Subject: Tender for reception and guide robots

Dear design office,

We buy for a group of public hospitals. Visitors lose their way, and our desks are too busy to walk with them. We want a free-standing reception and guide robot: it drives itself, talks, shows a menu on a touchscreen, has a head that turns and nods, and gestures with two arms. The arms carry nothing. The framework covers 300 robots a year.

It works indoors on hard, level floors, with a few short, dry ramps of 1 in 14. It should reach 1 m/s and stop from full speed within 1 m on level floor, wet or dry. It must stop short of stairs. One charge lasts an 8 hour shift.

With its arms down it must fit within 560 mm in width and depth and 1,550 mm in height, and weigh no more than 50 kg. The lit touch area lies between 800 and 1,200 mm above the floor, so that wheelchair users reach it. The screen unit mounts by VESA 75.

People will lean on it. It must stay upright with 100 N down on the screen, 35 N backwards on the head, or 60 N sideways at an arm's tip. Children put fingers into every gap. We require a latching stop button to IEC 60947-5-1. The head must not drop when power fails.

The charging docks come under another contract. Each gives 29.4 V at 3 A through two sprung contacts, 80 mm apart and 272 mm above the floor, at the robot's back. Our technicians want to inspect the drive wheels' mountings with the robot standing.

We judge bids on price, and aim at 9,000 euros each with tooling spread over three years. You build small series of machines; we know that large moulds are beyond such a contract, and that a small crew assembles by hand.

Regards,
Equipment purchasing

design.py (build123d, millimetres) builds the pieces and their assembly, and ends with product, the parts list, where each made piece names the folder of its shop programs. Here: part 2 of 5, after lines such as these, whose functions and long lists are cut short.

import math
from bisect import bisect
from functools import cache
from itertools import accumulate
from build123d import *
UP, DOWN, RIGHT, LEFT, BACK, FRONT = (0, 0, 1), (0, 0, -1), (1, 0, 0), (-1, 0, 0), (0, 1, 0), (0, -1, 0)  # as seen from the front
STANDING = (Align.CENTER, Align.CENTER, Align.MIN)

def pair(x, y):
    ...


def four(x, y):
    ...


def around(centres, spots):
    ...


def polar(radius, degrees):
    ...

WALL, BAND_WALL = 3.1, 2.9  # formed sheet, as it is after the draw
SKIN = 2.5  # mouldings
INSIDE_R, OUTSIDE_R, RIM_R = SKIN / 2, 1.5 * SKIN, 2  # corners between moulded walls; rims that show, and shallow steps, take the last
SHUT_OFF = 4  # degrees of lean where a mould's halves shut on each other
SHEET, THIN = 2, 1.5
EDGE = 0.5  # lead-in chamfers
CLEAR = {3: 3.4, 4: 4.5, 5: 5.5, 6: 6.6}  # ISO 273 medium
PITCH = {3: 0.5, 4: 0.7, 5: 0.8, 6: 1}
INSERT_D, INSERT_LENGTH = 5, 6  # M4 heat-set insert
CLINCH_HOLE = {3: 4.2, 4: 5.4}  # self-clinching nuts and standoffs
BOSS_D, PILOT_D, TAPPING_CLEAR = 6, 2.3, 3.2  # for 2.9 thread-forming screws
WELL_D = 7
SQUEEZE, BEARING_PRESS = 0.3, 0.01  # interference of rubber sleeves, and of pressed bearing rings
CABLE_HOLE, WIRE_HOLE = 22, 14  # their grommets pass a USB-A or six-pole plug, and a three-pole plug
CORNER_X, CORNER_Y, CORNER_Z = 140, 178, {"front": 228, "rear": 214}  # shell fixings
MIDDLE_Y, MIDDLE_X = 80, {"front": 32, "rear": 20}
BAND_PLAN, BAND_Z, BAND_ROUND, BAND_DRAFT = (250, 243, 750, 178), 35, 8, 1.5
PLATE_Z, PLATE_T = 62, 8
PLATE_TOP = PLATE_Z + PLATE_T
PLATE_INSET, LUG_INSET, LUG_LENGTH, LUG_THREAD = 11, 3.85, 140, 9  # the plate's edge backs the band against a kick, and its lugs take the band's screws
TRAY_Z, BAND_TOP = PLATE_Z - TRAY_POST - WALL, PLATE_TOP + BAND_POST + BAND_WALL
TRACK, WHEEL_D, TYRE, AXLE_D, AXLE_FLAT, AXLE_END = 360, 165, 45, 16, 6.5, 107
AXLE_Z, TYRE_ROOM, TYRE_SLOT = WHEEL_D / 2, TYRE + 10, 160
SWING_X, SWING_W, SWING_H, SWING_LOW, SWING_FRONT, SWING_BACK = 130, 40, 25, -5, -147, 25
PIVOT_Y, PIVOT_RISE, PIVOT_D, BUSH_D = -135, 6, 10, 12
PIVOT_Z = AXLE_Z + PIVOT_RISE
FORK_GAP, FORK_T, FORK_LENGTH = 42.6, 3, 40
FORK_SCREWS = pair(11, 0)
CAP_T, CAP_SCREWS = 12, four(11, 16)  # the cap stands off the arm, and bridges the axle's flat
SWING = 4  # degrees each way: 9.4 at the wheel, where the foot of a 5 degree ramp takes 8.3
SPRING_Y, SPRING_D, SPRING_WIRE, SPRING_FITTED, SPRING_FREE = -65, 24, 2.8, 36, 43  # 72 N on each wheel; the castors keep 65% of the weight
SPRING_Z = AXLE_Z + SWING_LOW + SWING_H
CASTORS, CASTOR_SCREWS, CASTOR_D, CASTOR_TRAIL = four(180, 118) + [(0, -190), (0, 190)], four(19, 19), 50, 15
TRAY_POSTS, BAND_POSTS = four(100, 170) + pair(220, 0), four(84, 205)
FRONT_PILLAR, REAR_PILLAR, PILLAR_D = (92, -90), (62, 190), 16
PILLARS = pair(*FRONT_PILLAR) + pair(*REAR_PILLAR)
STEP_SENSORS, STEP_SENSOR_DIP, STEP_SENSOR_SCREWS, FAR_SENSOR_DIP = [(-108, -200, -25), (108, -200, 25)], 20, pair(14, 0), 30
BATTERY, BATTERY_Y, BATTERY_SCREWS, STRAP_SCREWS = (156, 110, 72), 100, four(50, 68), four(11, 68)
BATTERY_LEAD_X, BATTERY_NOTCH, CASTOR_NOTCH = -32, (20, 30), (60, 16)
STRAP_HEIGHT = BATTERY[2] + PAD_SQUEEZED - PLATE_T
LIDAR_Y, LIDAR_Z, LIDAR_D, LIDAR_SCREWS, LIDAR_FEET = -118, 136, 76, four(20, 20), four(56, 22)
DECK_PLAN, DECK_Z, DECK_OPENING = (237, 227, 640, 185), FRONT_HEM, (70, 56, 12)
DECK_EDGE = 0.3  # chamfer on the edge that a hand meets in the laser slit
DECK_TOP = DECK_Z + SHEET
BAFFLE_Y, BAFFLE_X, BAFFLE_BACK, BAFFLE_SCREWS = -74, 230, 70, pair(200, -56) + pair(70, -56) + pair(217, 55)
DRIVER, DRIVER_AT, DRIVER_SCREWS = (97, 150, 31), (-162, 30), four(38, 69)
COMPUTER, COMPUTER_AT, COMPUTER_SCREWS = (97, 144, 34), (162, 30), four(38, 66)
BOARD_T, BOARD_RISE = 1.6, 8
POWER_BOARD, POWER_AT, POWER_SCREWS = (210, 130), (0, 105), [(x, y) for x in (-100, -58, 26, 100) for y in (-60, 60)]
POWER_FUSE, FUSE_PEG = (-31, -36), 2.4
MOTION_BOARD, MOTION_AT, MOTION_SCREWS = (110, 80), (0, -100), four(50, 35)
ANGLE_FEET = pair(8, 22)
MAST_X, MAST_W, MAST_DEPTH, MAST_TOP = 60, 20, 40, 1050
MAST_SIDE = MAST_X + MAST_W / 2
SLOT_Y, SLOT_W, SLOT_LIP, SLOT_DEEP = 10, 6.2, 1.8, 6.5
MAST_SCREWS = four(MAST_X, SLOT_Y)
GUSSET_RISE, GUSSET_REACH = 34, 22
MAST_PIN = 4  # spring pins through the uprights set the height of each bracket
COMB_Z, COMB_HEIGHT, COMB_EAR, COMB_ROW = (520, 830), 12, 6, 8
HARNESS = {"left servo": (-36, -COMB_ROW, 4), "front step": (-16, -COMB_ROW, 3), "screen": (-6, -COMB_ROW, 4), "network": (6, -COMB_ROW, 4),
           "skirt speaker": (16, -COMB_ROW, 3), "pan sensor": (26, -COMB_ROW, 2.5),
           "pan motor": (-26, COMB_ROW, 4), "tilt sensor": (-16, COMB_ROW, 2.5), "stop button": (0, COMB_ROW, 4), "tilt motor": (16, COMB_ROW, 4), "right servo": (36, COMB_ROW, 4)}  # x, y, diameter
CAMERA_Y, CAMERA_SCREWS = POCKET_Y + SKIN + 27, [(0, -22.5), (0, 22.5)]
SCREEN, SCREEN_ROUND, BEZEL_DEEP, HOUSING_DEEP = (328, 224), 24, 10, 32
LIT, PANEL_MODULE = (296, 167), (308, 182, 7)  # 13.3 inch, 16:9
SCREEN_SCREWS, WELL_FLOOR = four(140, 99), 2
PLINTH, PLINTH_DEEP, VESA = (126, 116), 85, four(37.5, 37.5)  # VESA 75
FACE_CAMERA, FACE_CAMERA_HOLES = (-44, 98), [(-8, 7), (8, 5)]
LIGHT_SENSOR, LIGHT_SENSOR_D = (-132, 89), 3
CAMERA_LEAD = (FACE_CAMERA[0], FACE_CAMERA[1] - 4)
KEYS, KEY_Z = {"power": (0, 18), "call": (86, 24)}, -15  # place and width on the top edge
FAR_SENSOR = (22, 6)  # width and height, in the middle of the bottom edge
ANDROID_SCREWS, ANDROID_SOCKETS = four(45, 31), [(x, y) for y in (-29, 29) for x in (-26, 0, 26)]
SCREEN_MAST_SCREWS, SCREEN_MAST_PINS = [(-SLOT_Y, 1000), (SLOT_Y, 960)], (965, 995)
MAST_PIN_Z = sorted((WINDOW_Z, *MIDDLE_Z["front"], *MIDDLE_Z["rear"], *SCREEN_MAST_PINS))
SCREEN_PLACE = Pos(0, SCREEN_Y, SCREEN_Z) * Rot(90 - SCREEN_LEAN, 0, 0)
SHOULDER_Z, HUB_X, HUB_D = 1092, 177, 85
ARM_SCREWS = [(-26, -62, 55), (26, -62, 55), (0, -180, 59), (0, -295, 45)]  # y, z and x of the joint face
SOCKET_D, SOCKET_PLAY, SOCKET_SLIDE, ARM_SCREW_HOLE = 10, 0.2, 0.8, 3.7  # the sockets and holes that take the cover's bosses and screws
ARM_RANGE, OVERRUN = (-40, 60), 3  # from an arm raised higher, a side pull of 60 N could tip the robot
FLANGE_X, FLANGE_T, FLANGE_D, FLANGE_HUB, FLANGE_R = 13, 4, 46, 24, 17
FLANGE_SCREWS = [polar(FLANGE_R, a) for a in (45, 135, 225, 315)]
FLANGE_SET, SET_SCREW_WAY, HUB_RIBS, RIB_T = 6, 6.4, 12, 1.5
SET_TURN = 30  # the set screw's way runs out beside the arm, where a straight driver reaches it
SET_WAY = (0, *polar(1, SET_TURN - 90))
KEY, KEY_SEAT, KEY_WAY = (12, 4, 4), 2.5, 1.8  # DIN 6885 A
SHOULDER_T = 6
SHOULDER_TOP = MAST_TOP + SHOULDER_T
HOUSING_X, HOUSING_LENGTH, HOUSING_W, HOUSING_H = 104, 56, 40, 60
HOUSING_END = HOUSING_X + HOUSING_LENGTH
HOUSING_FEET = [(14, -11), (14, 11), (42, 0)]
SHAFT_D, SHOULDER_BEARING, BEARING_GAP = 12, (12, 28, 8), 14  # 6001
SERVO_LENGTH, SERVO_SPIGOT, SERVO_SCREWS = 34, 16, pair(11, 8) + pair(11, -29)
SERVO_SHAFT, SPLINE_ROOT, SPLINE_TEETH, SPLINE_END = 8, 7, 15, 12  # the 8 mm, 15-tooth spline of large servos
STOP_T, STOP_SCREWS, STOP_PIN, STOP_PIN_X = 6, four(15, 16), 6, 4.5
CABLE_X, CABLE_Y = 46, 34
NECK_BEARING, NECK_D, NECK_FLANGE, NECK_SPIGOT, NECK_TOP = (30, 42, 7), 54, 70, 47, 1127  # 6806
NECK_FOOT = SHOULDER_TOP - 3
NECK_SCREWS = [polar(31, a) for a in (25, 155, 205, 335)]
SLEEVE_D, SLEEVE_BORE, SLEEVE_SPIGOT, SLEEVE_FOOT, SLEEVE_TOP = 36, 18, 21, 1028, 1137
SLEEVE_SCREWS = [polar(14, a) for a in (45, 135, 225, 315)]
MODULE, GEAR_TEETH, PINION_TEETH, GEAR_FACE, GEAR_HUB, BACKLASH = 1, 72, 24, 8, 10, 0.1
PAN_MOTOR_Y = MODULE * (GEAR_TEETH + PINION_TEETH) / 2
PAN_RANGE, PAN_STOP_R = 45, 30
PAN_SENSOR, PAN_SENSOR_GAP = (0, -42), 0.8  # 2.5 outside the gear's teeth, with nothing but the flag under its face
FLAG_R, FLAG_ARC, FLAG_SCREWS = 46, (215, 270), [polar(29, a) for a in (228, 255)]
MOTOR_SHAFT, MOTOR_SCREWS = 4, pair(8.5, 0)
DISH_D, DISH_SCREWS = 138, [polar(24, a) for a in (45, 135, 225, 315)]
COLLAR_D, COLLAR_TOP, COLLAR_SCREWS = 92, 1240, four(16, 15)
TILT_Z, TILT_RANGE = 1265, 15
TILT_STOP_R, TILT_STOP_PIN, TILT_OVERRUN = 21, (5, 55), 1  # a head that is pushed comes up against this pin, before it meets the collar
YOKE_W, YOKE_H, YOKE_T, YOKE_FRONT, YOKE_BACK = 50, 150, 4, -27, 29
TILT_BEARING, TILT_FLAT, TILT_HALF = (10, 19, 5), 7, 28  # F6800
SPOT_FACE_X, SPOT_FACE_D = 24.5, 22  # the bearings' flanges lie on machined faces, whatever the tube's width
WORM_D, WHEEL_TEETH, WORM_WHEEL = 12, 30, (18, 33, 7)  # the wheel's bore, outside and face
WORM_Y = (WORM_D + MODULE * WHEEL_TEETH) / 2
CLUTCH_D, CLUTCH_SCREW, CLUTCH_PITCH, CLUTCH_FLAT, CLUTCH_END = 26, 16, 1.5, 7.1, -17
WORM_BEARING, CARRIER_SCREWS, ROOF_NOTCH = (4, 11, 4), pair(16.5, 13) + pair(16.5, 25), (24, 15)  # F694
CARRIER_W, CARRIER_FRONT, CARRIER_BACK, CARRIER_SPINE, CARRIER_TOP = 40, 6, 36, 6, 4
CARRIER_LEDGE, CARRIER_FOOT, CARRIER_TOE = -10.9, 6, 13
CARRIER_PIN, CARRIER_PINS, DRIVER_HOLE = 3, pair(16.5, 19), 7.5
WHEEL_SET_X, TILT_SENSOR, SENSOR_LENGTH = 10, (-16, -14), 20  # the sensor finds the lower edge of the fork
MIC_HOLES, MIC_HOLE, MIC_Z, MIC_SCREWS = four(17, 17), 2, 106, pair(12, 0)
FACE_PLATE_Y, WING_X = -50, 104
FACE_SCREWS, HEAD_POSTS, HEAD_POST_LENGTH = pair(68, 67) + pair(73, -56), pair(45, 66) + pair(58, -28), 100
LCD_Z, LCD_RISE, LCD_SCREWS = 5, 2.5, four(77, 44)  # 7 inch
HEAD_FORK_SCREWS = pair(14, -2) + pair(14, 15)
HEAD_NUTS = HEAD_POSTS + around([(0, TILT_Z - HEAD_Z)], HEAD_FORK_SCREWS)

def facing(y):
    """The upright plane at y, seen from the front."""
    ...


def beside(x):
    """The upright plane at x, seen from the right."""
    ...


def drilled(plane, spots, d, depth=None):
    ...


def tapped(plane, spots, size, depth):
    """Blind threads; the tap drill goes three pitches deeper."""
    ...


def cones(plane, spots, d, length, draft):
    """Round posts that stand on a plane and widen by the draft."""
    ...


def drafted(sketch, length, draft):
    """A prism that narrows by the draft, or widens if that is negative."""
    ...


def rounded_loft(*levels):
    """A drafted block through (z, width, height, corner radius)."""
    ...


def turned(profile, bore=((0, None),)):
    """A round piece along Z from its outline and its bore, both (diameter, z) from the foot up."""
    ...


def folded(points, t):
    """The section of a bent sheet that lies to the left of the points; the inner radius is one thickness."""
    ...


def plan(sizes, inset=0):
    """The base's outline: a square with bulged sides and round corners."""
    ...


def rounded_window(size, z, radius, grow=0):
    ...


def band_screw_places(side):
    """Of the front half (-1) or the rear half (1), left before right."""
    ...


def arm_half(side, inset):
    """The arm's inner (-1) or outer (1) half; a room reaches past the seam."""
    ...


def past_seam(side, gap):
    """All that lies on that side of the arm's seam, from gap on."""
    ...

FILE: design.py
def arm_hub(inset):
    hub = cones(beside(inset), [(0, 0)], HUB_D - 2 * inset - 1, 60, 1)[0]
    return hub.fillet(INSIDE_R if inset else RIM_R, hub.faces().sort_by(Axis.X)[0].edges()).cut(past_seam(1, -1.2 + inset / 5))


def arm_wells(grow):
    return [cones(Plane((x - SKIN + grow, y, z), z_dir=LEFT), [(0, 0)], WELL_D + 1.6 * grow, 45, 1)[0] for y, z, x in ARM_SCREWS]


def hub_ribs(flange):
    """Spokes from the hub's wall to a ring through the bosses; the flange bears on them all."""
    length, slope = HUB_D / 2 - 1 - FLANGE_R, FLANGE_X * math.tan(math.radians(0.6))
    with BuildSketch() as spoke:
        with Locations((FLANGE_R + length / 2, 0)):
            Rectangle(length, RIB_T)
    spokes = [flange * Rot(0, 0, 360 * (k + 0.5) / HUB_RIBS) * drafted(spoke.sketch, FLANGE_X, -0.6) for k in range(HUB_RIBS)]
    ring = turned([(2 * FLANGE_R + RIB_T, 0), (2 * FLANGE_R + RIB_T + 2 * slope, FLANGE_X)], [(2 * FLANGE_R - RIB_T, 0), (2 * FLANGE_R - RIB_T - 2 * slope, FLANGE_X)])
    return (flange * ring).fuse(*spokes, *cones(flange, FLANGE_SCREWS, 8.6, FLANGE_X, 0.7))


def boss_socket(slide):
    """Takes a boss of the cover, which may lie off by half the slide each way along the arm."""
    d = BOSS_D + SOCKET_PLAY
    with BuildPart() as socket:
        with Locations((0, 0, -1)):
            Cylinder(SOCKET_D / 2, 3, align=STANDING)
        with BuildSketch():
            if slide:
                SlotOverall(d + slide, d)
            else:
                Circle(d / 2)
        extrude(amount=2, both=True, mode=Mode.SUBTRACT)
        chamfer(socket.faces().sort_by(Axis.Z)[-1].inner_wires().edges(), EDGE)
    return socket.part


def arm_body_moulding():
    """A round socket on the first screw well places the cover, and a slotted one on the last turns it; the bosses between lie free on their wells."""
    flange = Plane((FLANGE_X, 0, 0), x_dir=SET_WAY, z_dir=LEFT)
    first, *_, last = [Vector(x, y, z) for y, z, x in ARM_SCREWS]
    along = Vector(0, (last - first).Y, (last - first).Z)
    sockets = [Plane(seat, x_dir=along, z_dir=RIGHT) * boss_socket(slide) for seat, slide in ((first, 0), (last, SOCKET_SLIDE))]
    with BuildPart() as arm:
        add([arm_half(-1, 0), arm_hub(0)])
        fillet(arm.faces().filter_by(lambda f: f.inner_wires()).sort_by(SortBy.AREA)[-1].inner_wires().edges(), INSIDE_R)
        room = arm_half(-1, SKIN).fuse(arm_hub(SKIN)).cut(*arm_wells(SKIN))
        add(room.cut(hub_ribs(flange)).cut(*sockets), mode=Mode.SUBTRACT)
        add(arm_wells(0), mode=Mode.SUBTRACT)
        drilled(Plane.YZ, [s[:2] for s in ARM_SCREWS], ARM_SCREW_HOLE, 60)
        drilled(Plane.YZ, [(0, 0)], FLANGE_HUB + 0.4, SKIN)
        drilled(flange, FLANGE_SCREWS, INSERT_D, INSERT_LENGTH)
        add(cones(flange.offset(INSERT_LENGTH), FLANGE_SCREWS, INSERT_D, FLANGE_X - SKIN - INSERT_LENGTH, -2), mode=Mode.SUBTRACT)
    return arm.part


SET_SCREW_MOUTH = Plane(Vector(SET_WAY) * HUB_D / 2, x_dir=RIGHT, z_dir=SET_WAY)


def make_arm_body():
    with BuildPart() as arm:
        add(arm_body_moulding())
        drilled(SET_SCREW_MOUTH, [(FLANGE_SET, 0)], SET_SCREW_WAY, HUB_D / 2 - FLANGE_HUB / 2 - 2)
    return arm.part


def make_arm_cover():
    bosses = [Plane((x, y, z), z_dir=RIGHT) for y, z, x in ARM_SCREWS]
    with BuildPart() as cover:
        add(arm_half(1, 0))
        add(arm_half(1, SKIN), mode=Mode.SUBTRACT)
        for boss in bosses:
            post = cones(boss, [(0, 0)], BOSS_D, 25, 0.7)[0].cut(past_seam(1, 1).cut(arm_half(1, SKIN / 2)))
            add(post.solids().sort_by(Axis.X)[0])
            add(cones(boss, [(0, 0)], PILOT_D + 0.1, 12, -0.6), mode=Mode.SUBTRACT)
    return cover.part


# ---------------------------------------------------------------- screen, about the middle of its face, Z towards the viewer

def screen_block(inset, z0, z1, narrow0, narrow1):
    return rounded_loft(*[(z, SCREEN[0] - 2 * (inset + n), SCREEN[1] - 2 * (inset + n), SCREEN_ROUND - inset - n) for z, n in ((z0, narrow0), (z1, narrow1))])


def bezel_block(inset, past=0):
    with BuildPart() as block:
        add(screen_block(inset, -BEZEL_DEEP - past, -inset, 0, 0.4))
        fillet(block.faces().sort_by(Axis.Z)[-1].edges(), 3.5 - inset)
    return block.part


def make_bezel():
    seat = Plane((0, 0, -SKIN - PANEL_MODULE[2]))
    with BuildPart() as bezel:
        add(bezel_block(0))
        add(bezel_block(SKIN, 1), mode=Mode.SUBTRACT)
        add(cones(seat, SCREEN_SCREWS, BOSS_D, PANEL_MODULE[2] + 1, 1))
        drilled(seat, SCREEN_SCREWS, PILOT_D, PANEL_MODULE[2] + 0.5)
        with BuildSketch():
            RectangleRounded(*LIT, 2)
            for x, d in FACE_CAMERA_HOLES:
                with Locations((FACE_CAMERA[0] + x, FACE_CAMERA[1])):
                    Circle(d / 2)
            with Locations(LIGHT_SENSOR):
                Circle(LIGHT_SENSOR_D / 2)
        extrude(amount=-SKIN, mode=Mode.SUBTRACT)
    return bezel.part


def housing_block(inset, past=0):
    with BuildPart() as pan:
        add(screen_block(inset, inset - HOUSING_DEEP, -BEZEL_DEEP + past, 1.2, 0))
        fillet(pan.faces().sort_by(Axis.Z)[0].edges(), 8 - inset)
    with BuildPart() as block:
        add(rounded_loft((inset - PLINTH_DEEP, PLINTH[0] - 6 - 2 * inset, PLINTH[1] - 6 - 2 * inset, 13 - inset),
                         (4 - HOUSING_DEEP, PLINTH[0] - 2 * inset, PLINTH[1] - 2 * inset, 16 - inset)))
        fillet(block.faces().sort_by(Axis.Z)[0].edges(), 4 - inset)
        add(pan.part)
        fillet(block.faces().filter_by(Plane.XY).sort_by(Axis.Z)[1].inner_wires().edges(), INSIDE_R + inset)
    return block.part


def screen_wells(grow):
    return cones(Plane((0, 0, WELL_FLOOR * (grow / SKIN - 1) - SKIN - PANEL_MODULE[2] - THIN), z_dir=DOWN), SCREEN_SCREWS, WELL_D + 1.6 * grow, 25, 1)


def key_notches():
    """For the keys in the top edge, and the far step sensor in the bottom edge. Their sides lean, for the core shuts on the cavity there."""
    *keys, sensor = [drafted(Pos(x, 0, KEY_Z - 2.5) * rounded_window((w - 4, 8), SCREEN[1] / 2 - 1, 0.2), 10, -SHUT_OFF) for x, w in (*KEYS.values(), (0, FAR_SENSOR[0]))]
    return [*keys, Rot(0, 0, 180) * sensor]


def make_screen_housing():
    floor = Plane.XY.offset(-PLINTH_DEEP)
    with BuildPart() as housing:
        add(housing_block(0))
        bosses = cones(Plane((0, 0, 9 - PLINTH_DEEP), z_dir=DOWN), VESA, 9, 9, 1)
        add(housing_block(SKIN, 1).cut(*screen_wells(SKIN), *bosses), mode=Mode.SUBTRACT)
        add([*screen_wells(0), *key_notches()], mode=Mode.SUBTRACT)
        drilled(Plane.XY, SCREEN_SCREWS, TAPPING_CLEAR, 20)
        drilled(floor, VESA, INSERT_D, 9)
        drilled(floor, [(0, 0)], 36, SKIN)
        with BuildSketch(Plane.XY.offset(-HOUSING_DEEP)):  # vents
            with Locations(*pair(108, 0)), GridLocations(0, 12, 1, 11):
                SlotOverall(50, 4)
        extrude(amount=SKIN, mode=Mode.SUBTRACT)
    return housing.part


# ---------------------------------------------------------------- chassis

def on_sensors(spots):
    """Spots of the step sensors, on the deck."""
    return [tuple((Pos(x, y) * Rot(0, 0, turn) * Pos(*s)).position)[:2] for x, y, turn in STEP_SENSORS for s in spots]


def lug_places():
    """Behind the band's wall at its screws, on the base plate."""
    return [Pos(0, 0, -PLATE_Z) * place.offset(-BAND_WALL).location for side in (-1, 1) for place in band_screw_places(side)]


def make_base_plate():
    """Wheels, battery and scanner come out downward through their openings; the battery's leads pass a notch."""
    with BuildPart() as plate:
        with BuildSketch():
            add(plan(BAND_PLAN, LUG_INSET))
            Rectangle(2 * BAND_PLAN[0], LUG_LENGTH, mode=Mode.INTERSECT)
            add(plan(BAND_PLAN, PLATE_INSET))
            with Locations(*pair(TRACK / 2, 0)):
                RectangleRounded(TYRE_ROOM, WHEEL_D + 7, 10, mode=Mode.SUBTRACT)
            with Locations(*pair(AXLE_END + 35, -11)):
                RectangleRounded(90, 82, 6, mode=Mode.SUBTRACT)
            with Locations((0, BATTERY_Y)):
                RectangleRounded(BATTERY[0] + 6, BATTERY[1] + 3, 4, mode=Mode.SUBTRACT)
            with Locations((BATTERY_LEAD_X, BATTERY_Y - BATTERY[1] / 2)):
                RectangleRounded(BATTERY_NOTCH[0], 2 * BATTERY_NOTCH[1], 6, mode=Mode.SUBTRACT)
            with Locations((0, LIDAR_Y)):
                RectangleRounded(LIDAR_D + 18, LIDAR_D + 4, 4, mode=Mode.SUBTRACT)
        extrude(amount=PLATE_T)
        drilled(Plane.XY, around(CASTORS, CASTOR_SCREWS) + around(pair(SWING_X, PIVOT_Y), FORK_SCREWS), 5)
        drilled(Plane.XY, TRAY_POSTS + BAND_POSTS + around([(0, BATTERY_Y)], BATTERY_SCREWS + STRAP_SCREWS) + around([(0, LIDAR_Y)], LIDAR_FEET), 4)
        drilled(Plane.XY, MAST_SCREWS, CLEAR[5])
        drilled(Plane.XY, PILLARS + pair(SWING_X, SPRING_Y), CLEAR[6])
        for place in lug_places():
            tapped(place, [(0, 0)], 4, LUG_THREAD)
    return plate.part


def make_swing_arm():
    """About the wheel's axle, which lies in the groove. The cap's screws run through to nuts on top, where they are seen with the robot standing."""
    under = Plane.XY.offset(SWING_LOW)
    with BuildPart() as arm:
        with Locations((0, (SWING_FRONT + SWING_BACK) / 2, SWING_LOW)):
            Box(SWING_W, SWING_BACK - SWING_FRONT, SWING_H, align=STANDING)
        with BuildSketch(Plane.YZ):
            with Locations((0, -AXLE_D / 2)):
                SlotCenterToCenter(AXLE_D, AXLE_D, rotation=90)
        extrude(amount=SWING_W, both=True, mode=Mode.SUBTRACT)
        drilled(under, CAP_SCREWS, CLEAR[6])
        drilled(under, [(0, SPRING_Y)], PIVOT_D + 4)
        drilled(Plane.YZ, [(PIVOT_Y, PIVOT_RISE)], BUSH_D)
    return arm.part


def make_axle_cap():
    with BuildPart() as cap:
        with BuildSketch():
            RectangleRounded(SWING_W, 2 * SWING_BACK, 4)
        extrude(amount=CAP_T)
        drilled(Plane.XY, CAP_SCREWS, CLEAR[6])
    return cap.part


def make_pivot_bracket():
    side, rise = FORK_GAP / 2 + FORK_T, PIVOT_Z - PLATE_TOP
    with BuildPart() as bracket:
        extrude(Plane.XZ * folded([(-side, rise + 12), (-side, 0), (side, 0), (side, rise + 12)], FORK_T), FORK_LENGTH / 2, both=True)
        fillet(bracket.edges().filter_by(Axis.X).group_by(Axis.Z)[-1], 10)
        drilled(Plane.YZ, [(0, rise)], PIVOT_D)
        drilled(Plane.XY, FORK_SCREWS, CLEAR[5], FORK_T)
    return bracket.part


def step(d, z0, z1, start=0, end=0):
    """One diameter of a turned outline, with its chamfers; negative ones open a bore."""
    foot = [(d - 2 * start, z0), (d, z0 + abs(start))] if start else [(d, z0)]
    return foot + ([(d, z1 - abs(end)), (d - 2 * end, z1)] if end else [(d, z1)])


PIN_GRIP = FORK_GAP + 2 * FORK_T + 0.3
PIVOT_PIN = step(PIVOT_D - 0.04, -PIN_GRIP - 3.5, 0, EDGE) + step(14, 0, 2, 0, EDGE)
CLIP_GROOVE = (8, 1.1)  # DIN 6799


def clip_groove(z):
    with Locations((0, 0, z)):
        add(turned(step(20, -CLIP_GROOVE[1], 0), step(CLIP_GROOVE[0], -CLIP_GROOVE[1], 0)), mode=Mode.SUBTRACT)


def make_pivot_pin():
    with BuildPart() as pin:
        add(turned(PIVOT_PIN))
        clip_groove(-PIN_GRIP)
    return pin.part


def swung(rise, y):
    """How far a face of the swing arm stands from the pivot's height at y, at the end of its swing."""
    return round(rise / math.cos(math.radians(SWING)) + (y - PIVOT_Y) * math.tan(math.radians(SWING)), 2)


POST_LENGTH = SPRING_Z + SPRING_FITTED - PLATE_TOP
POST_STOP = PIVOT_Z - PLATE_TOP - swung(PIVOT_RISE - SWING_LOW, SPRING_Y + 10)
CAP_STOP = SPRING_Z + SPRING_FITTED - PIVOT_Z - swung(SPRING_Z - PIVOT_Z, SPRING_Y + 8.5)
SPRING_POST, POST_THREADS = step(20, 0, POST_STOP, EDGE) + step(PIVOT_D - 0.1, POST_STOP, POST_LENGTH, 0, EDGE), (14, 23)
SPRING_CAP, SPRING_CAP_BORE = step(17, -CAP_STOP, 0) + step(28, 0, 4, 0, EDGE), step(PIVOT_D, -CAP_STOP, 0, -EDGE) + step(CLEAR[6], 0, 4)
PILLAR, PILLAR_THREAD = step(PILLAR_D, 0, DECK_Z - PLATE_TOP, EDGE, EDGE), 16


def make_spring_post():
    """Its foot is the swing arm's lower stop."""
    with BuildPart() as post:
        add(turned(SPRING_POST))
        tapped(Plane.XY, [(0, 0)], 6, POST_THREADS[0])
        tapped(Plane.XY.offset(POST_LENGTH), [(0, 0)], 6, POST_THREADS[1])
    return post.part


def make_spring_cap():
    """Its sleeve guides the spring and is the swing arm's upper stop."""
    return turned(SPRING_CAP, SPRING_CAP_BORE)


def make_suspension_spring():
    return turned(step(SPRING_D, 0, SPRING_FITTED), step(SPRING_D - 2 * SPRING_WIRE, 0, SPRING_FITTED))


def make_deck_pillar():
    with BuildPart() as pillar:
        add(turned(PILLAR))
        for z in (0, DECK_Z - PLATE_TOP):
            tapped(Plane.XY.offset(z), [(0, 0)], 6, PILLAR_THREAD)
    return pillar.part


def make_battery_tray():
    """Screwed under the base plate, it lifts the pack against the strap's pad. Its notch passes the rear castor."""
    side, end = BATTERY[0] / 2 + 0.5 + THIN, BATTERY_SCREWS[-1][1] + 8
    with BuildPart() as tray:
        extrude(Plane.XZ * folded([(-side, 20), (-side, 0), (side, 0), (side, 20)], THIN), BATTERY[1] / 2 - 5, both=True)
        fillet(tray.edges().filter_by(Axis.X).group_by(Axis.Z)[-1], 5)
        with BuildSketch():
            RectangleRounded(2 * BATTERY_SCREWS[-1][0] + 24, 2 * end, 6)
            with Locations((0, end)):
                RectangleRounded(CASTOR_NOTCH[0], 2 * CASTOR_NOTCH[1], 5, mode=Mode.SUBTRACT)
        extrude(amount=THIN)
        drilled(Plane.XY, BATTERY_SCREWS, CLEAR[4])
    return tray.part


def hat(half, height, foot, t):
    """A hat section that stands on its feet; half and height are inside sizes."""
    return folded([(-foot, 0), (-half, 0), (-half, height), (half, height), (half, 0), (foot, 0)], t)


def make_battery_strap():
    with BuildPart() as strap:
        extrude(Plane.YZ * hat(BATTERY[1] / 2 + 0.5, STRAP_HEIGHT, BATTERY[1] / 2 + 21, THIN), 20, both=True)
        drilled(Plane.XY, STRAP_SCREWS, CLEAR[4], THIN)
    return strap.part


LIDAR_RISE = LIDAR_Z - PLATE_Z + SHEET


def make_lidar_bracket():
    """Its feet lie under the base plate."""
    with BuildPart() as bracket:
        extrude(Plane.XZ * hat(LIDAR_D / 2 + 4, LIDAR_RISE - SHEET, LIDAR_FEET[-1][0] + 8, SHEET), 32, both=True)
        drilled(Plane.XY, LIDAR_FEET, CLEAR[4], SHEET)
        drilled(Plane.XY.offset(LIDAR_RISE), LIDAR_SCREWS, CLEAR[3], SHEET)
        drilled(Plane.XY.offset(LIDAR_RISE), [(0, 0)], CABLE_HOLE, SHEET)
    return bracket.part


GUSSET_FEET = four(MAST_SIDE + GUSSET_REACH, SLOT_Y)
ANGLE_PLACES = [Rot(0, 0, turn) * Pos(x, -CORNER_Y, DECK_TOP) for turn in (0, 180) for x in (-CORNER_X, CORNER_X)]
ANGLE_SCREWS = [tuple((place * Pos(*s)).position)[:2] for place in ANGLE_PLACES for s in ANGLE_FEET]
BOARD_SCREWS = around([POWER_AT], POWER_SCREWS) + around([MOTION_AT], MOTION_SCREWS)
BOX_SCREWS = around([DRIVER_AT], DRIVER_SCREWS) + around([COMPUTER_AT], COMPUTER_SCREWS)
DECK_NUTS = GUSSET_FEET + ANGLE_SCREWS + BOX_SCREWS


def deck_blank():
    with BuildPart() as deck:
        with BuildSketch():
            add(plan(DECK_PLAN))
            RectangleRounded(*DECK_OPENING, mode=Mode.SUBTRACT)
            with Locations(*pair(MAST_X, 0)):
                RectangleRounded(MAST_W + 1, MAST_DEPTH + 1, 1, mode=Mode.SUBTRACT)
        extrude(amount=SHEET)
        drilled(Plane.XY, PILLARS, CLEAR[6])
        drilled(Plane.XY, DECK_NUTS + BAFFLE_SCREWS, CLINCH_HOLE[4])
        drilled(Plane.XY, BOARD_SCREWS + on_sensors(STEP_SENSOR_SCREWS), CLINCH_HOLE[3])
        drilled(Plane.XY, on_sensors([(0, 0)]), WIRE_HOLE)
    return deck.part


def make_deck():
    """Carries the electronics, braces the mast and roofs the laser slit."""
    with BuildPart() as deck:
        add(deck_blank())
        chamfer(deck.faces().sort_by(Axis.Z)[0].outer_wire().edges(), DECK_EDGE)
    return deck.part


def make_slit_baffle():
    """Hangs under the deck, and keeps fingers from the wheels: a wall across the slit, and a return on each side that runs on inside the rear shell."""
    drop, relief = BAND_TOP + 1.5 - DECK_Z, 3 * THIN
    with BuildPart() as baffle:
        extrude(Plane.YZ * folded([(BAFFLE_Y + 28, 0), (BAFFLE_Y, 0), (BAFFLE_Y, drop)], THIN), BAFFLE_X - relief, both=True)
        side = extrude(facing(BAFFLE_BACK) * folded([(24 - BAFFLE_X, 0), (-BAFFLE_X, 0), (-BAFFLE_X, drop)], THIN), BAFFLE_BACK - BAFFLE_Y - relief, dir=FRONT)
        mirror(side, Plane.YZ)
        drilled(Plane.XY, BAFFLE_SCREWS, CLEAR[4], THIN)
    return baffle.part


def make_shell_angle():
    with BuildPart() as angle:
        extrude(Plane.YZ * folded([(0, CORNER_Z["front"] - DECK_TOP + 10), (0, 0), (ANGLE_FEET[0][1] + 9, 0)], SHEET), 16, both=True)
        fillet(angle.edges().filter_by(Axis.Y).group_by(Axis.Z)[-1], 6)
        drilled(Plane.XY, ANGLE_FEET, CLEAR[4], SHEET)
        drilled(Plane.XZ, [(0, CORNER_Z["front"] - DECK_TOP)], CLEAR[4], SHEET)
        drilled(Plane.XZ, [(0, CORNER_Z["rear"] - DECK_TOP)], CLINCH_HOLE[4], SHEET)
    return angle.part


# ---------------------------------------------------------------- mast and its brackets

MAST_THREAD = 18


def mast_section():
    core = MAST_W / 2 - SLOT_DEEP
    slot = [(SLOT_W / 2, 11), (SLOT_W / 2, 10 - SLOT_LIP), (5.5, 10 - SLOT_LIP), (5.5, 6.4), (2.6, core)]
    void = [(8.2, 2.7), (6.4, 2.7), (2.6, SLOT_Y - core)]
    with BuildSketch() as section:
        RectangleRounded(MAST_W, MAST_DEPTH, 1.5)
        for y, turns in ((SLOT_Y, (-90, 0, 90)), (-SLOT_Y, (-90, 180, 90))):
            with Locations(*[Pos(0, y) * Rot(0, 0, turn) for turn in turns]):
                Polygon(*slot[::-1], *[(-u, v) for u, v in slot], align=None, mode=Mode.SUBTRACT)
            with Locations((0, y)):
                Circle((5 - PITCH[5]) / 2, mode=Mode.SUBTRACT)
        half = void + [(-u, v) for u, v in void[::-1]]
        Polygon(*half, *[(-u, -v) for u, v in half], align=None, mode=Mode.SUBTRACT)
    return section.sketch


def make_mast_upright():
    with BuildPart() as upright:
        extrude(mast_section(), MAST_TOP - PLATE_TOP)
        for z in (0, MAST_TOP - PLATE_TOP):
            drilled(Plane.XY.offset(z), [(0, -SLOT_Y), (0, SLOT_Y)], 5, MAST_THREAD)
        drilled(Plane.YZ, [(0, z - PLATE_TOP) for z in MAST_PIN_Z], MAST_PIN)
    return upright.part


def make_mast_gusset():
    with BuildPart() as gusset:
        extrude(Plane.XZ * folded([(0, GUSSET_RISE + 10), (0, 0), (GUSSET_REACH + 9, 0)], SHEET), MAST_DEPTH / 2, both=True)
        drilled(Plane.XY, [(GUSSET_REACH, y) for y in (-SLOT_Y, SLOT_Y)], CLEAR[4], SHEET)
        drilled(Plane.YZ, pair(SLOT_Y, GUSSET_RISE), CLEAR[4], SHEET)
    return gusset.part


def make_cable_comb():
    """Screwed to the back of the uprights; each cable is pressed into a keyhole that grips its jacket."""
    between, back = MAST_X - MAST_W / 2 - 0.3, MAST_DEPTH / 2
    half = [(between, -COMB_ROW - 3), (between, back), (MAST_SIDE, back), (MAST_SIDE, back + COMB_EAR), (between - COMB_EAR, back + COMB_EAR), (between - COMB_EAR, COMB_ROW + 3)]
    with BuildPart() as comb:
        with BuildSketch():
            Polygon(*half, *[(-x, y) for x, y in half[::-1]], align=None)
            for x, y, d in HARNESS.values():
                with Locations((x, y)):
                    Circle(d / 2, mode=Mode.SUBTRACT)
                with Locations((x, y + math.copysign(2, y))):
                    Rectangle(0.8 * d, 4, mode=Mode.SUBTRACT)
        extrude(amount=COMB_HEIGHT / 2, both=True)
        drilled(facing(back), pair(MAST_X, 0), CLEAR[4], COMB_EAR)
    return comb.part


def stirrup(web, end, height):
    """A U that straddles the mast, with its web's outer face at y = web."""
    side = MAST_SIDE + SHEET
    with BuildPart() as u:
        extrude(folded([(-side, end), (-side, web), (side, web), (side, end)], SHEET), height / 2, both=True)
    return u.part


def mast_stirrup(web, height):
    with BuildPart() as u:
        add(stirrup(web, MAST_DEPTH / 2, height))
        fillet(u.edges().filter_by(Axis.X).group_by(Axis.Y)[-1], 6)
        drilled(Plane.YZ, pair(SLOT_Y, 0), CLEAR[4])
        drilled(Plane.YZ, [(0, 0)], MAST_PIN)
    return u.part


def make_shell_bracket():
    with BuildPart() as bracket:
        add(mast_stirrup(-MIDDLE_Y, 30))
        drilled(Plane.XZ, pair(MIDDLE_X["front"], 0), CLEAR[4])
        drilled(Plane.XZ, pair(MIDDLE_X["rear"], 0), CLINCH_HOLE[4])
    return bracket.part


def make_camera_bracket():
    with BuildPart() as bracket:
        add(mast_stirrup(CAMERA_Y, 60))
        drilled(Plane.XZ, CAMERA_SCREWS, CLEAR[3])
        drilled(Plane.XZ, [(0, 0)], CABLE_HOLE)
    return bracket.part


def make_screen_bracket():
    """In the screen's frame: its web takes the plinth, its legs are cut to give the lean."""
    web = -PLINTH_DEEP
    screws, pins = ([tuple((SCREEN_PLACE.inverse() * Pos(0, y, z)).position)[1:] for y, z in spots] for spots in (SCREEN_MAST_SCREWS, [(0, z) for z in SCREEN_MAST_PINS]))
    with BuildPart() as bracket:
        add(Rot(-90, 0, 0) * stirrup(-web, 200, 100))
        with BuildSketch(Plane.YZ) as side:
            Polygon((50, web + 5), (-50, web + 5), (-50, web - 18), (-30, web - 108), (26, web - 108), (26, web - 58), (50, web - 18), align=None)
            fillet(side.vertices().group_by(Axis.Y)[0], 6)
        extrude(amount=100, both=True, mode=Mode.INTERSECT)
        drilled(Plane.YZ, screws, CLEAR[4])
        drilled(Plane.YZ, pins, MAST_PIN)
        drilled(Plane.XY.offset(web), VESA, CLEAR[4], SHEET)
        drilled(Plane.XY.offset(web), [(0, 0)], 40, SHEET)
    return bracket.part


def make_screen_plate():
    """Clamps the touchscreen in the bezel and carries the computer."""
    with BuildPart() as plate:
        with BuildSketch():
            RectangleRounded(SCREEN[0] - 16, SCREEN[1] - 14, 16)
            with Locations(*pair(100, 0)):
                RectangleRounded(70, 130, 10, mode=Mode.SUBTRACT)
            with Locations((0, 68), (0, -68)):
                SlotOverall(100, 24, mode=Mode.SUBTRACT)
        extrude(amount=THIN)
        drilled(Plane.XY, SCREEN_SCREWS, TAPPING_CLEAR)
        drilled(Plane.XY, ANDROID_SCREWS, CLINCH_HOLE[3])
        drilled(Plane.XY, [CAMERA_LEAD], WIRE_HOLE)
    return plate.part


CONTACT = step(6, -16, 0, 0.7) + step(18, 0, 10, 0, 2)
CONTACT_RELIEF = (4.6, 2)


def make_charging_contact():
    with BuildPart() as contact:
        add(turned(CONTACT))
        add(turned(step(8, -CONTACT_RELIEF[1], 0), step(CONTACT_RELIEF[0], -CONTACT_RELIEF[1], 0)), mode=Mode.SUBTRACT)
    return contact.part

# ---------------------------------------------------------------- shoulder drives

SHOULDER_FEET = [(side * (HOUSING_X + x), side * y) for side in (-1, 1) for x, y in HOUSING_FEET]


def make_shoulder_plate():
    with BuildPart() as plate:
        with BuildSketch() as outline:
            half = [(80, -52), (HOUSING_END, -22), (HOUSING_END, 22), (80, 52), (24, PAN_MOTOR_Y + 17)]
            Polygon(*half, *[(-x, y) for x, y in half[::-1]], align=None)
            fillet(outline.vertices(), 5)
            spare = math.degrees(0.5 / PAN_STOP_R)
            SlotArc(CenterArc((0, 0), PAN_STOP_R, 270 - PAN_RANGE - OVERRUN + spare, 2 * (PAN_RANGE + OVERRUN - spare)), 5, mode=Mode.SUBTRACT)
        extrude(amount=SHOULDER_T)
        drilled(Plane.XY, [(0, 0)], NECK_SPIGOT + 0.3)
        drilled(Plane.XY, NECK_SCREWS, 4)
        drilled(Plane.XY, [PAN_SENSOR], 5)
        drilled(Plane.XY, MAST_SCREWS + SHOULDER_FEET, CLEAR[5])
        drilled(Plane.XY, [(0, PAN_MOTOR_Y)], 7.2)
        drilled(Plane.XY, around([(0, PAN_MOTOR_Y)], MOTOR_SCREWS), CLEAR[3])
        drilled(Plane.XY, four(CABLE_X, CABLE_Y), CABLE_HOLE)
    return plate.part


SEAT_DEPTH = 2 * SHOULDER_BEARING[2] + BEARING_GAP
HOUSING_BORES = [(SHOULDER_BEARING[1], SEAT_DEPTH), (24, SEAT_DEPTH + 6), (SERVO_SPIGOT, HOUSING_LENGTH)]
HOUSING_FOOT = SHOULDER_TOP - SHOULDER_Z


def make_shoulder_housing():
    """Along X from the servo's face."""
    end = beside(HOUSING_LENGTH)
    with BuildPart() as housing:
        with Locations((HOUSING_LENGTH / 2, 0, HOUSING_FOOT)):
            Box(HOUSING_LENGTH, HOUSING_W, HOUSING_H, align=STANDING)
        for d, depth in HOUSING_BORES:
            drilled(end, [(0, 0)], d, depth)
        chamfer(housing.edges().filter_by(GeomType.CIRCLE).sort_by(Axis.X)[-1], EDGE)
        tapped(end, STOP_SCREWS, 3, 8)
        tapped(Plane.YZ, SERVO_SCREWS, 3, 8)
        tapped(Plane.XY.offset(HOUSING_FOOT), HOUSING_FEET, 5, 12)
    return housing.part


SHAFT_COLLAR = HUB_X - HOUSING_X - 0.5
SHAFT_END = HUB_X - HOUSING_X + FLANGE_X + FLANGE_T
SHAFT_GROOVE = HOUSING_LENGTH - SEAT_DEPTH - 0.1
SHOULDER_SHAFT = (step(SHAFT_D - 0.03, 2, SHAFT_GROOVE - 1, EDGE) + step(SHAFT_D + BEARING_PRESS, SHAFT_GROOVE, HOUSING_LENGTH)
                  + step(16, HOUSING_LENGTH, SHAFT_COLLAR) + step(SHAFT_D - 0.03, SHAFT_COLLAR, SHAFT_END, 0, EDGE))
SHAFT_SOCKET, SHAFT_FLAT_Z, FLAT_LENGTH = 16, HUB_X - HOUSING_X + FLANGE_SET, 8
KEY_PLANE = Plane((-SHAFT_D / 2, 0, (SHAFT_COLLAR + SHAFT_END) / 2), x_dir=UP, z_dir=LEFT)
STOP_PIN_PLANE = Plane((0, 0, HOUSING_LENGTH + STOP_PIN_X), x_dir=UP, z_dir=(*polar(1, -SET_TURN), 0))


def spline(play=0):
    """The corners of the servo's spline."""
    tooth = [(SPLINE_ROOT, -0.4), (SERVO_SHAFT, -0.1), (SERVO_SHAFT, 0.1), (SPLINE_ROOT, 0.4)]
    return [polar((d - play) / 2, 360 * (k + share) / SPLINE_TEETH) for k in range(SPLINE_TEETH) for d, share in tooth]


def flat(z, x):
    """A set screw's flat, on the +X side."""
    with Locations((x, 0, z)):
        Box(10, 30, FLAT_LENGTH, align=(Align.MIN, Align.CENTER, Align.CENTER), mode=Mode.SUBTRACT)


def make_shoulder_shaft():
    """Along Z from the servo's face. The servo's spline drives it, and a key drives the arm; +X points to the arm's set screw."""
    with BuildPart() as shaft:
        add(turned(SHOULDER_SHAFT))
        clip_groove(SHAFT_GROOVE)
        drilled(Plane.XY, [(0, 0)], SPLINE_ROOT, SHAFT_SOCKET)
        with BuildSketch():
            Polygon(*spline(), align=None)
        extrude(amount=SPLINE_END, mode=Mode.SUBTRACT)
        drilled(STOP_PIN_PLANE, [(0, 0)], STOP_PIN)
        with BuildSketch(KEY_PLANE):
            SlotOverall(*KEY[:2])
        extrude(amount=-KEY_SEAT, mode=Mode.SUBTRACT)
        flat(SHAFT_FLAT_Z, SHAFT_D / 2 - 1)
    return shaft.part


SPACER, SPACER_BORE = step(SHOULDER_BEARING[1] - 0.1, 0, BEARING_GAP, 0.3, 0.3), step(24, 0, BEARING_GAP)


def make_bearing_spacer():
    return turned(SPACER, SPACER_BORE)


def make_stop_plate():
    """Keeps the bearings in; the shaft's pin swings in its window."""
    bore, beyond = 12, OVERRUN + math.degrees(math.asin(STOP_PIN / 2 / 12))
    first, last = 270 - ARM_RANGE[1] - beyond, 270 - ARM_RANGE[0] + beyond
    with BuildPart() as plate:
        with BuildSketch():
            RectangleRounded(HOUSING_W + 2, 44, 5)
            Circle(bore, mode=Mode.SUBTRACT)
            with BuildLine():
                rim = CenterArc((0, 0), 16, first, last - first)
                Polyline(rim @ 1, (0, 0), rim @ 0)
            make_face(mode=Mode.SUBTRACT)
        extrude(amount=STOP_T)
        drilled(Plane.XY, STOP_SCREWS, CLEAR[3])
    return plate.part


FLANGE = step(FLANGE_HUB, -0.5, FLANGE_X, EDGE) + step(FLANGE_D, FLANGE_X, FLANGE_X + FLANGE_T, 0, EDGE)
FLANGE_BORE = step(SHAFT_D, -0.5, FLANGE_X + FLANGE_T, -EDGE)


def make_arm_flange():
    with BuildPart() as flange:
        add(turned(FLANGE, FLANGE_BORE))
        drilled(Plane.XY.offset(FLANGE_X + FLANGE_T), FLANGE_SCREWS, CLEAR[4], FLANGE_T)
        drilled(beside(-FLANGE_HUB / 2), [(0, FLANGE_SET)], 6, FLANGE_HUB / 2)
        Box(SHAFT_D / 2 + KEY_WAY, KEY[1], 4 * FLANGE_X, align=(Align.MIN, Align.CENTER, Align.CENTER), mode=Mode.SUBTRACT)
    return flange.part


# ---------------------------------------------------------------- neck drives

NECK_LENGTH, NECK_RIM = NECK_TOP - NECK_FOOT, SHOULDER_TOP + 6 - NECK_FOOT
NECK_HOUSING = step(NECK_SPIGOT, 0, 3, EDGE) + step(NECK_FLANGE, 3, NECK_RIM, EDGE, EDGE) + step(NECK_D, NECK_RIM, NECK_LENGTH, 0, EDGE)
NECK_SEAT_D, TILT_SEAT_D = NECK_BEARING[1] - BEARING_PRESS, TILT_BEARING[1] - BEARING_PRESS
# Each bearing is pressed by one ring only: the lower one into the housing, the upper one on to the sleeve. Their other rings slide.
NECK_BORE = (step(NECK_SEAT_D, 0, NECK_BEARING[2], -EDGE) + step(38, NECK_BEARING[2], NECK_LENGTH - NECK_BEARING[2])
             + step(NECK_BEARING[1] + 0.02, NECK_LENGTH - NECK_BEARING[2], NECK_LENGTH, 0, -EDGE))


def make_neck_housing():
    with BuildPart() as housing:
        add(turned(NECK_HOUSING, NECK_BORE))
        drilled(Plane.XY.offset(NECK_RIM), NECK_SCREWS, CLEAR[4], NECK_RIM)
        tapped(Plane.XY.offset(NECK_LENGTH), DISH_SCREWS, 3, 7)
    return housing.part


SLEEVE_SEAT, SLEEVE_LENGTH, RING_D = NECK_TOP - SLEEVE_FOOT, SLEEVE_TOP - SLEEVE_FOOT, 33.5
GEAR_LENGTH = NECK_FOOT - SLEEVE_FOOT
SLEEVE = (step(NECK_BEARING[0] - 0.03, 0, SLEEVE_SEAT - NECK_BEARING[2] - 1, EDGE) + step(NECK_BEARING[0] + BEARING_PRESS, SLEEVE_SEAT - NECK_BEARING[2], SLEEVE_SEAT)
          + step(RING_D, SLEEVE_SEAT, SLEEVE_SEAT + 1) + step(SLEEVE_D, SLEEVE_SEAT + 1, SLEEVE_LENGTH, 0, 0.3)
          + step(SLEEVE_SPIGOT - 0.05, SLEEVE_LENGTH, SLEEVE_LENGTH + 3, 0, EDGE))
SLEEVE_WAY = step(SLEEVE_BORE, 0, SLEEVE_LENGTH + 3, -EDGE, -EDGE)


def make_neck_sleeve():
    with BuildPart() as sleeve:
        add(turned(SLEEVE, SLEEVE_WAY))
        tapped(Plane.XY.offset(SLEEVE_LENGTH), SLEEVE_SCREWS, 4, 7)
        flat(GEAR_HUB / 2 + 1, NECK_BEARING[0] / 2 - 1)
    return sleeve.part


def teeth(count):
    """An involute gear's outline, 20 degrees, with a tooth on +X."""
    pitch_r, pressure = MODULE * count / 2, math.radians(20)
    base, root, tip = pitch_r * math.cos(pressure), pitch_r - 1.25 * MODULE, pitch_r + MODULE

    def half(r):
        roll = math.acos(min(base / r, 1))
        return math.degrees(math.pi / (2 * count) - BACKLASH / (2 * pitch_r) + math.tan(pressure) - pressure - math.tan(roll) + roll)

    radii, edges = [root + (tip - root) * k / 5 for k in range(6)], []
    for k in range(count):
        middle = 360 * k / count
        rise, fall = ([polar(r, middle + way * half(r)) for r in radii] for way in (-1, 1))
        edges += [Edge.make_spline(rise), Edge.make_three_point_arc(rise[-1], polar(tip, middle), fall[-1]), Edge.make_spline(fall[::-1]),
                  Edge.make_three_point_arc(fall[0], polar(root, middle + 180 / count), polar(root, middle + 360 / count - half(root)))]
    return Face(Wire(edges))


def over_teeth(count):
    return MODULE * (count + 2)


GEAR_HUB_D = 44
GEAR_BLANK = step(GEAR_HUB_D, 0, GEAR_HUB, EDGE) + step(over_teeth(GEAR_TEETH), GEAR_HUB, GEAR_HUB + GEAR_FACE) + step(RING_D, GEAR_HUB + GEAR_FACE, GEAR_LENGTH)
GEAR_BORE = step(NECK_BEARING[0], 0, GEAR_LENGTH, 0, -0.3)
PINION_HUB, PINION_HUB_D, PINION_FACE, PINION_Z = 7.5, 13, GEAR_FACE + 1, SLEEVE_FOOT + 2
PINION_BLANK = step(PINION_HUB_D, 0, PINION_HUB, EDGE) + step(over_teeth(PINION_TEETH), PINION_HUB, PINION_HUB + PINION_FACE)
PINION_BORE = step(MOTOR_SHAFT, 0, PINION_HUB + PINION_FACE)


def toothed(blank, bore, count, z, face):
    """A turned blank whose rim, from z on, is cut into teeth."""
    with BuildPart() as gear:
        add(turned([(min(d, over_teeth(count) - 5.5), h) for d, h in blank]))
        add(Solid.extrude(Pos(0, 0, z) * teeth(count), (0, 0, face)))
        add(turned(bore), mode=Mode.SUBTRACT)
    return gear.part


def make_pan_gear():
    with BuildPart() as gear:
        add(toothed(GEAR_BLANK, GEAR_BORE, GEAR_TEETH, GEAR_HUB, GEAR_FACE))
        drilled(beside(GEAR_HUB_D / 2), [(0, GEAR_HUB / 2)], 4, GEAR_HUB_D / 2)
        drilled(Plane.XY, [(0, -PAN_STOP_R)], 4)
        drilled(Plane.XY, FLAG_SCREWS, 3)
    return gear.part


def make_pan_flag():
    """Screwed under the pan gear. It covers the home sensor on one side of the middle and leaves it free on the other, so the controller knows which way to seek."""
    with BuildPart() as flag:
        with BuildSketch() as sector:
            with BuildLine():
                rim = CenterArc((0, 0), FLAG_R, FLAG_ARC[0], FLAG_ARC[1] - FLAG_ARC[0])
                Polyline(rim @ 1, (0, 0), rim @ 0)
            make_face()
            Circle(GEAR_HUB_D / 2 + 0.2, mode=Mode.SUBTRACT)
            fillet(sector.vertices(), 1)
        extrude(amount=THIN)
        drilled(Plane.XY, FLAG_SCREWS, CLEAR[3])
    return flag.part


def make_pan_pinion():
    with BuildPart() as pinion:
        add(toothed(PINION_BLANK, PINION_BORE, PINION_TEETH, PINION_HUB, PINION_FACE))
        drilled(beside(PINION_HUB_D / 2), [(0, PINION_HUB / 2)], 3, PINION_HUB_D / 2)
    return pinion.part


WHEEL_HALF, HUB_BOSS_D, HUB_END = WORM_WHEEL[2] / 2, 18, SPOT_FACE_X + 1 - TILT_BEARING[2]
CLUTCH_SEAT = 0.5 - WHEEL_HALF  # short of the wheel's face, so that the washer bears on the wheel
CLUTCH_HUB = (step(CLUTCH_SCREW, CLUTCH_END, CLUTCH_SEAT, 1) + step(WORM_WHEEL[0] - 0.03, CLUTCH_SEAT, WHEEL_HALF, 0.3) + step(CLUTCH_D, WHEEL_HALF, 6)
              + step(HUB_BOSS_D, 6, 16, 0, EDGE) + step(12.5, 16, HUB_END))
CLUTCH_BORE, CLUTCH_THREAD = step(TILT_BEARING[0], CLUTCH_END, HUB_END, -0.3, -0.3), 11.7


def make_clutch_hub():
    """The worm wheel slips on its seat, between flange and washer; its end is threaded M16 x 1.5. Its nose bears on the right bearing, which centres the wheel on the worm."""
    with BuildPart() as hub:
        add(turned(CLUTCH_HUB, CLUTCH_BORE))
        with Locations((CLUTCH_FLAT, 0, CLUTCH_SEAT)):
            Box(10, 20, 20, align=(Align.MIN, Align.CENTER, Align.MAX), mode=Mode.SUBTRACT)
        drilled(beside(HUB_BOSS_D / 2), [(0, WHEEL_SET_X)], 4, HUB_BOSS_D / 2)
    return hub.part


def make_clutch_washer():
    """Its flat keeps it from turning, so a slipping wheel can't work the nut loose."""
    with BuildPart() as washer:
        with BuildSketch():
            Circle(CLUTCH_SCREW / 2 + 0.1)
            with Locations((CLUTCH_FLAT + 0.1, 0)):
                Rectangle(5, 20, align=(Align.MIN, Align.CENTER), mode=Mode.SUBTRACT)
        hole = extrude(amount=SHEET, mode=Mode.PRIVATE)
        Cylinder(CLUTCH_D / 2, SHEET, align=STANDING)
        add(hole, mode=Mode.SUBTRACT)
    return washer.part


TILT_END, TILT_THREAD = TILT_HALF + SHEET - 0.2, 10
TILT_SHAFT = step(TILT_BEARING[0] - 0.01, -TILT_END, TILT_END, 0.3, 0.3)


def make_tilt_shaft():
    """The head's fork slides over the flats at its ends."""
    with BuildPart() as shaft:
        add(turned(TILT_SHAFT))
        flat(WHEEL_SET_X, TILT_BEARING[0] / 2 - 1)
        with Locations(*[(x, 0, z) for x, z in four(TILT_FLAT / 2 + 5, TILT_HALF + 5)]):
            Box(10, 20, 10, mode=Mode.SUBTRACT)
        for z in (-TILT_END, TILT_END):
            tapped(Plane.XY.offset(z), [(0, 0)], 4, TILT_THREAD)
    return shaft.part


YOKE_FOOT = SLEEVE_TOP - TILT_Z
YOKE_ROOF = YOKE_FOOT + YOKE_H
TILT_MOTOR_SCREWS = around([(0, WORM_Y)], MOTOR_SCREWS)
CARRIER_SOLE, CARRIER_ROOF = CARRIER_LEDGE - CARRIER_FOOT, YOKE_ROOF + CARRIER_TOP


def make_neck_yoke():
    """A slice of rectangular tube, about the tilt axis. Its bearings are pressed in from outside, and the screws of its floor pass the roof on their driver."""
    floor, roof = Plane.XY.offset(YOKE_FOOT), Plane.XY.offset(YOKE_ROOF)
    with BuildPart() as yoke:
        with BuildSketch(facing(YOKE_BACK)):
            with Locations((0, YOKE_FOOT + YOKE_H / 2)):
                Rectangle(YOKE_W, YOKE_H)
                Rectangle(YOKE_W - 2 * YOKE_T, YOKE_H - 2 * YOKE_T, mode=Mode.SUBTRACT)
        extrude(amount=YOKE_BACK - YOKE_FRONT)
        drilled(Plane.YZ, [(0, 0)], TILT_SEAT_D)
        for x in (-YOKE_W / 2, YOKE_W / 2):
            drilled(beside(x), [(0, 0)], SPOT_FACE_D, YOKE_W / 2 - SPOT_FACE_X)
        chamfer([e for e in yoke.edges().filter_by(GeomType.CIRCLE) if abs(e.arc_center.X) > SPOT_FACE_X - 1 and e.radius < SPOT_FACE_D / 2 - 1], 0.3)
        drilled(Plane.YZ, [(-TILT_STOP_R, 0)], TILT_STOP_PIN[0])
        drilled(beside(YOKE_W / 2), [TILT_SENSOR], 5, YOKE_T)
        for spots, d in (([(0, 0)], SLEEVE_SPIGOT), (SLEEVE_SCREWS, CLEAR[4]), (COLLAR_SCREWS, 3)):
            drilled(floor, spots, d, YOKE_T)
        for spots, d in ((CARRIER_SCREWS, 3), (CARRIER_PINS, CARRIER_PIN), (SLEEVE_SCREWS, DRIVER_HOLE), ([(WHEEL_SET_X, 0)], 6)):
            drilled(roof, spots, d, YOKE_T)
        with BuildSketch(roof):
            with Locations((0, ROOF_NOTCH[1] + 15)):
                RectangleRounded(ROOF_NOTCH[0], 30, 4)
        extrude(amount=-YOKE_T, mode=Mode.SUBTRACT)
    return yoke.part


def make_worm_carrier():
    """About the tilt axis. It holds the motor over the worm and the thrust bearings under it; two pins in the yoke's roof set the mesh."""
    throat = CARRIER_BACK - CARRIER_SPINE
    with BuildPart() as carrier:
        with BuildSketch(Plane.YZ):
            Polygon((CARRIER_TOE, CARRIER_SOLE), (CARRIER_BACK, CARRIER_SOLE), (CARRIER_BACK, CARRIER_ROOF), (CARRIER_FRONT, CARRIER_ROOF), (CARRIER_FRONT, YOKE_ROOF),
                    (throat, YOKE_ROOF), (throat, CARRIER_LEDGE), (CARRIER_TOE, CARRIER_LEDGE), align=None)
        extrude(amount=CARRIER_W / 2, both=True)
        drilled(Plane.XY.offset(CARRIER_SOLE), [(0, WORM_Y)], WORM_BEARING[1] - BEARING_PRESS, CARRIER_FOOT)
        chamfer(carrier.edges().filter_by(GeomType.CIRCLE).sort_by(Axis.Z)[0], 0.3)
        drilled(Plane.XY, [(0, WORM_Y)], 7.2)
        drilled(Plane.XY, TILT_MOTOR_SCREWS, CLEAR[3])
        drilled(Plane.XY.offset(CARRIER_ROOF), CARRIER_SCREWS, CLEAR[3], CARRIER_TOP)
        drilled(Plane.XY.offset(CARRIER_ROOF), CARRIER_PINS, CARRIER_PIN, CARRIER_TOP)
    return carrier.part


JOURNAL = step(6, -2, 0, 0.3) + step(WORM_BEARING[0] - 0.02, 0, 17, 0, 0.3)


def make_worm_journal():
    """Passes both thrust bearings and is bonded in the worm's bore."""
    return turned(JOURNAL)


def make_head_fork():
    """About the tilt axis. The stop pin swings in the window of its left cheek."""
    side, web, low, swing = TILT_HALF + SHEET, FACE_PLATE_Y + SHEET, TILT_SENSOR[1], TILT_RANGE + TILT_OVERRUN
    with BuildPart() as fork:
        extrude(folded([(-side, 12), (-side, web), (side, web), (side, 12)], SHEET), 30, both=True)
        with BuildSketch(Plane.YZ):
            Polygon((web - 1, low), (11, low), (11, 10), (-6, 10), (web + 12, 22), (web - 1, 22), align=None)
            with Locations((5, 0)):
                Rectangle(20.2, TILT_FLAT + 0.1, mode=Mode.SUBTRACT)
        extrude(amount=side + 1, both=True, mode=Mode.INTERSECT)
        with BuildSketch(beside(-side)):
            with BuildLine(mode=Mode.PRIVATE):
                way = CenterArc((0, 0), TILT_STOP_R, 180 - swing, 2 * swing)
            SlotArc(way, TILT_STOP_PIN[0] + 0.6)
        extrude(amount=SHEET, dir=RIGHT, mode=Mode.SUBTRACT)
        drilled(Plane.XZ, HEAD_FORK_SCREWS, CLEAR[3])
    return fork.part


def make_head_plate():
    """Carries the face display; its wings carry the ears, its top flange the microphones."""
    face = facing(FACE_PLATE_Y)
    half = [(62, -46), (67, -61), (78, -61), (92, -32), (92, 32), (74, 74), (20, 80)]
    with BuildPart() as plate:
        with BuildSketch(face) as web:
            Polygon(*half, *[(-x, z) for x, z in half[::-1]], align=None)
            fillet([v for v in web.vertices() if abs(v.X) > 50], 4)
            with Locations((0, 20)):
                RectangleRounded(90, 44, 8, mode=Mode.SUBTRACT)
        extrude(amount=-SHEET)
        wing = extrude(folded([(85, FACE_PLATE_Y), (WING_X, FACE_PLATE_Y), (WING_X, 12)], SHEET), 14, both=True)
        mirror(wing, Plane.YZ)
        extrude(Plane.YZ * folded([(10, MIC_Z), (FACE_PLATE_Y, MIC_Z), (FACE_PLATE_Y, 70)], SHEET), 20, both=True)
        drilled(face, FACE_SCREWS, TAPPING_CLEAR, SHEET)
        drilled(face, around([(0, LCD_Z)], LCD_SCREWS), CLEAR[3], SHEET)
        drilled(face, HEAD_NUTS, CLINCH_HOLE[3], SHEET)
        drilled(Plane.YZ, [(0, 0)], CLEAR[4])
        drilled(Plane.XY.offset(MIC_Z), MIC_SCREWS, CLEAR[3], SHEET)
    return plate.part


# ---------------------------------------------------------------- circuit boards

def bare_board(size, screws):
    with BuildPart() as board:
        with BuildSketch():
            RectangleRounded(*size, 3)
        extrude(amount=BOARD_T)
        drilled(Plane.XY, screws, 3.2)
    return board.part


def make_power_board():
    with BuildPart() as board:
        add(bare_board(POWER_BOARD, POWER_SCREWS))
        drilled(Plane.XY, [POWER_FUSE], FUSE_PEG)
    return board.part


def make_motion_board():
    return bare_board(MOTION_BOARD, MOTION_SCREWS)


# ---------------------------------------------------------------- standard parts

def hexagon(across, z0, z1, mode=Mode.ADD):
    with BuildSketch(Plane.XY.offset(z0), mode=Mode.PRIVATE) as outline:
        RegularPolygon(across / 2, 6, major_radius=False)
    extrude(outline.sketch, z1 - z0, mode=mode)


@cache
def standard(name):
    """A screw, nut, washer, insert, standoff or clip, by its name."""
    kind, size = name.split()
    d, length = [*map(float, size.lstrip("M").split("x")), 0][:2]
    with BuildPart() as part:
        if kind in ("ISO4762", "ISO7380", "TAPPING"):
            across, high, top = {"ISO4762": ({3: 5.5, 4: 7, 5: 8.5, 6: 10}.get(d), d, 0.9), "ISO7380": (1.9 * d if d < 6 else 10.5, 0.55 * d, 0.55), "TAPPING": (5.5, 2.4, 0.65)}[kind]
            tip = [(0.6, -length), (d, 2.3 - length)] if kind == "TAPPING" else [(0.77 * d, -length), (d, 0.12 * d - length)]
            add(turned([*tip, (d, 0), (across, 0), (across, high * (0.9 if kind == "ISO4762" else 0.3)), (across * top, high)]))
            hexagon(d * (0.8 if kind == "ISO4762" else 0.62), high * 0.45, high, Mode.SUBTRACT)
        elif kind == "ISO4026":
            add(turned(step(d, -length, 0, 0.12 * d)))
            hexagon(d / 2, -0.39 * length, 0, Mode.SUBTRACT)
        elif kind in ("ISO4032", "ISO4035"):
            hexagon({6: 10, 8: 13, 16: 24}[d], 0, {6: 5.2, 8: 4, 16: 8}[d])
            Hole(d / 2)
        elif kind == "ISO7089":
            add(turned(step(2 * d, 0, 1.6), step(d + 0.4, 0, 1.6)))
        elif kind == "CLINCH":
            across, high = {3: (6.3, 1.5), 4: (7.9, 2)}[d]
            add(turned(step(CLINCH_HOLE[d], -0.9, 0) + step(across, 0, high), step(d, -0.9, high)))
        elif kind == "INSERT":
            add(turned(step(d + 1, -length, 0), step(d, -length, 0)))
        elif kind == "STANDOFF":
            add(turned(step(CLINCH_HOLE[d], 0, length), step(d, 0, length)))
        elif kind == "DIN6799":
            add(turned(step(2 * d, 0, 1), step(d, 0, 1)))
            Box(d, 0.85 * d, 2, align=(Align.MIN, Align.CENTER, Align.CENTER), mode=Mode.SUBTRACT)
    return part.part
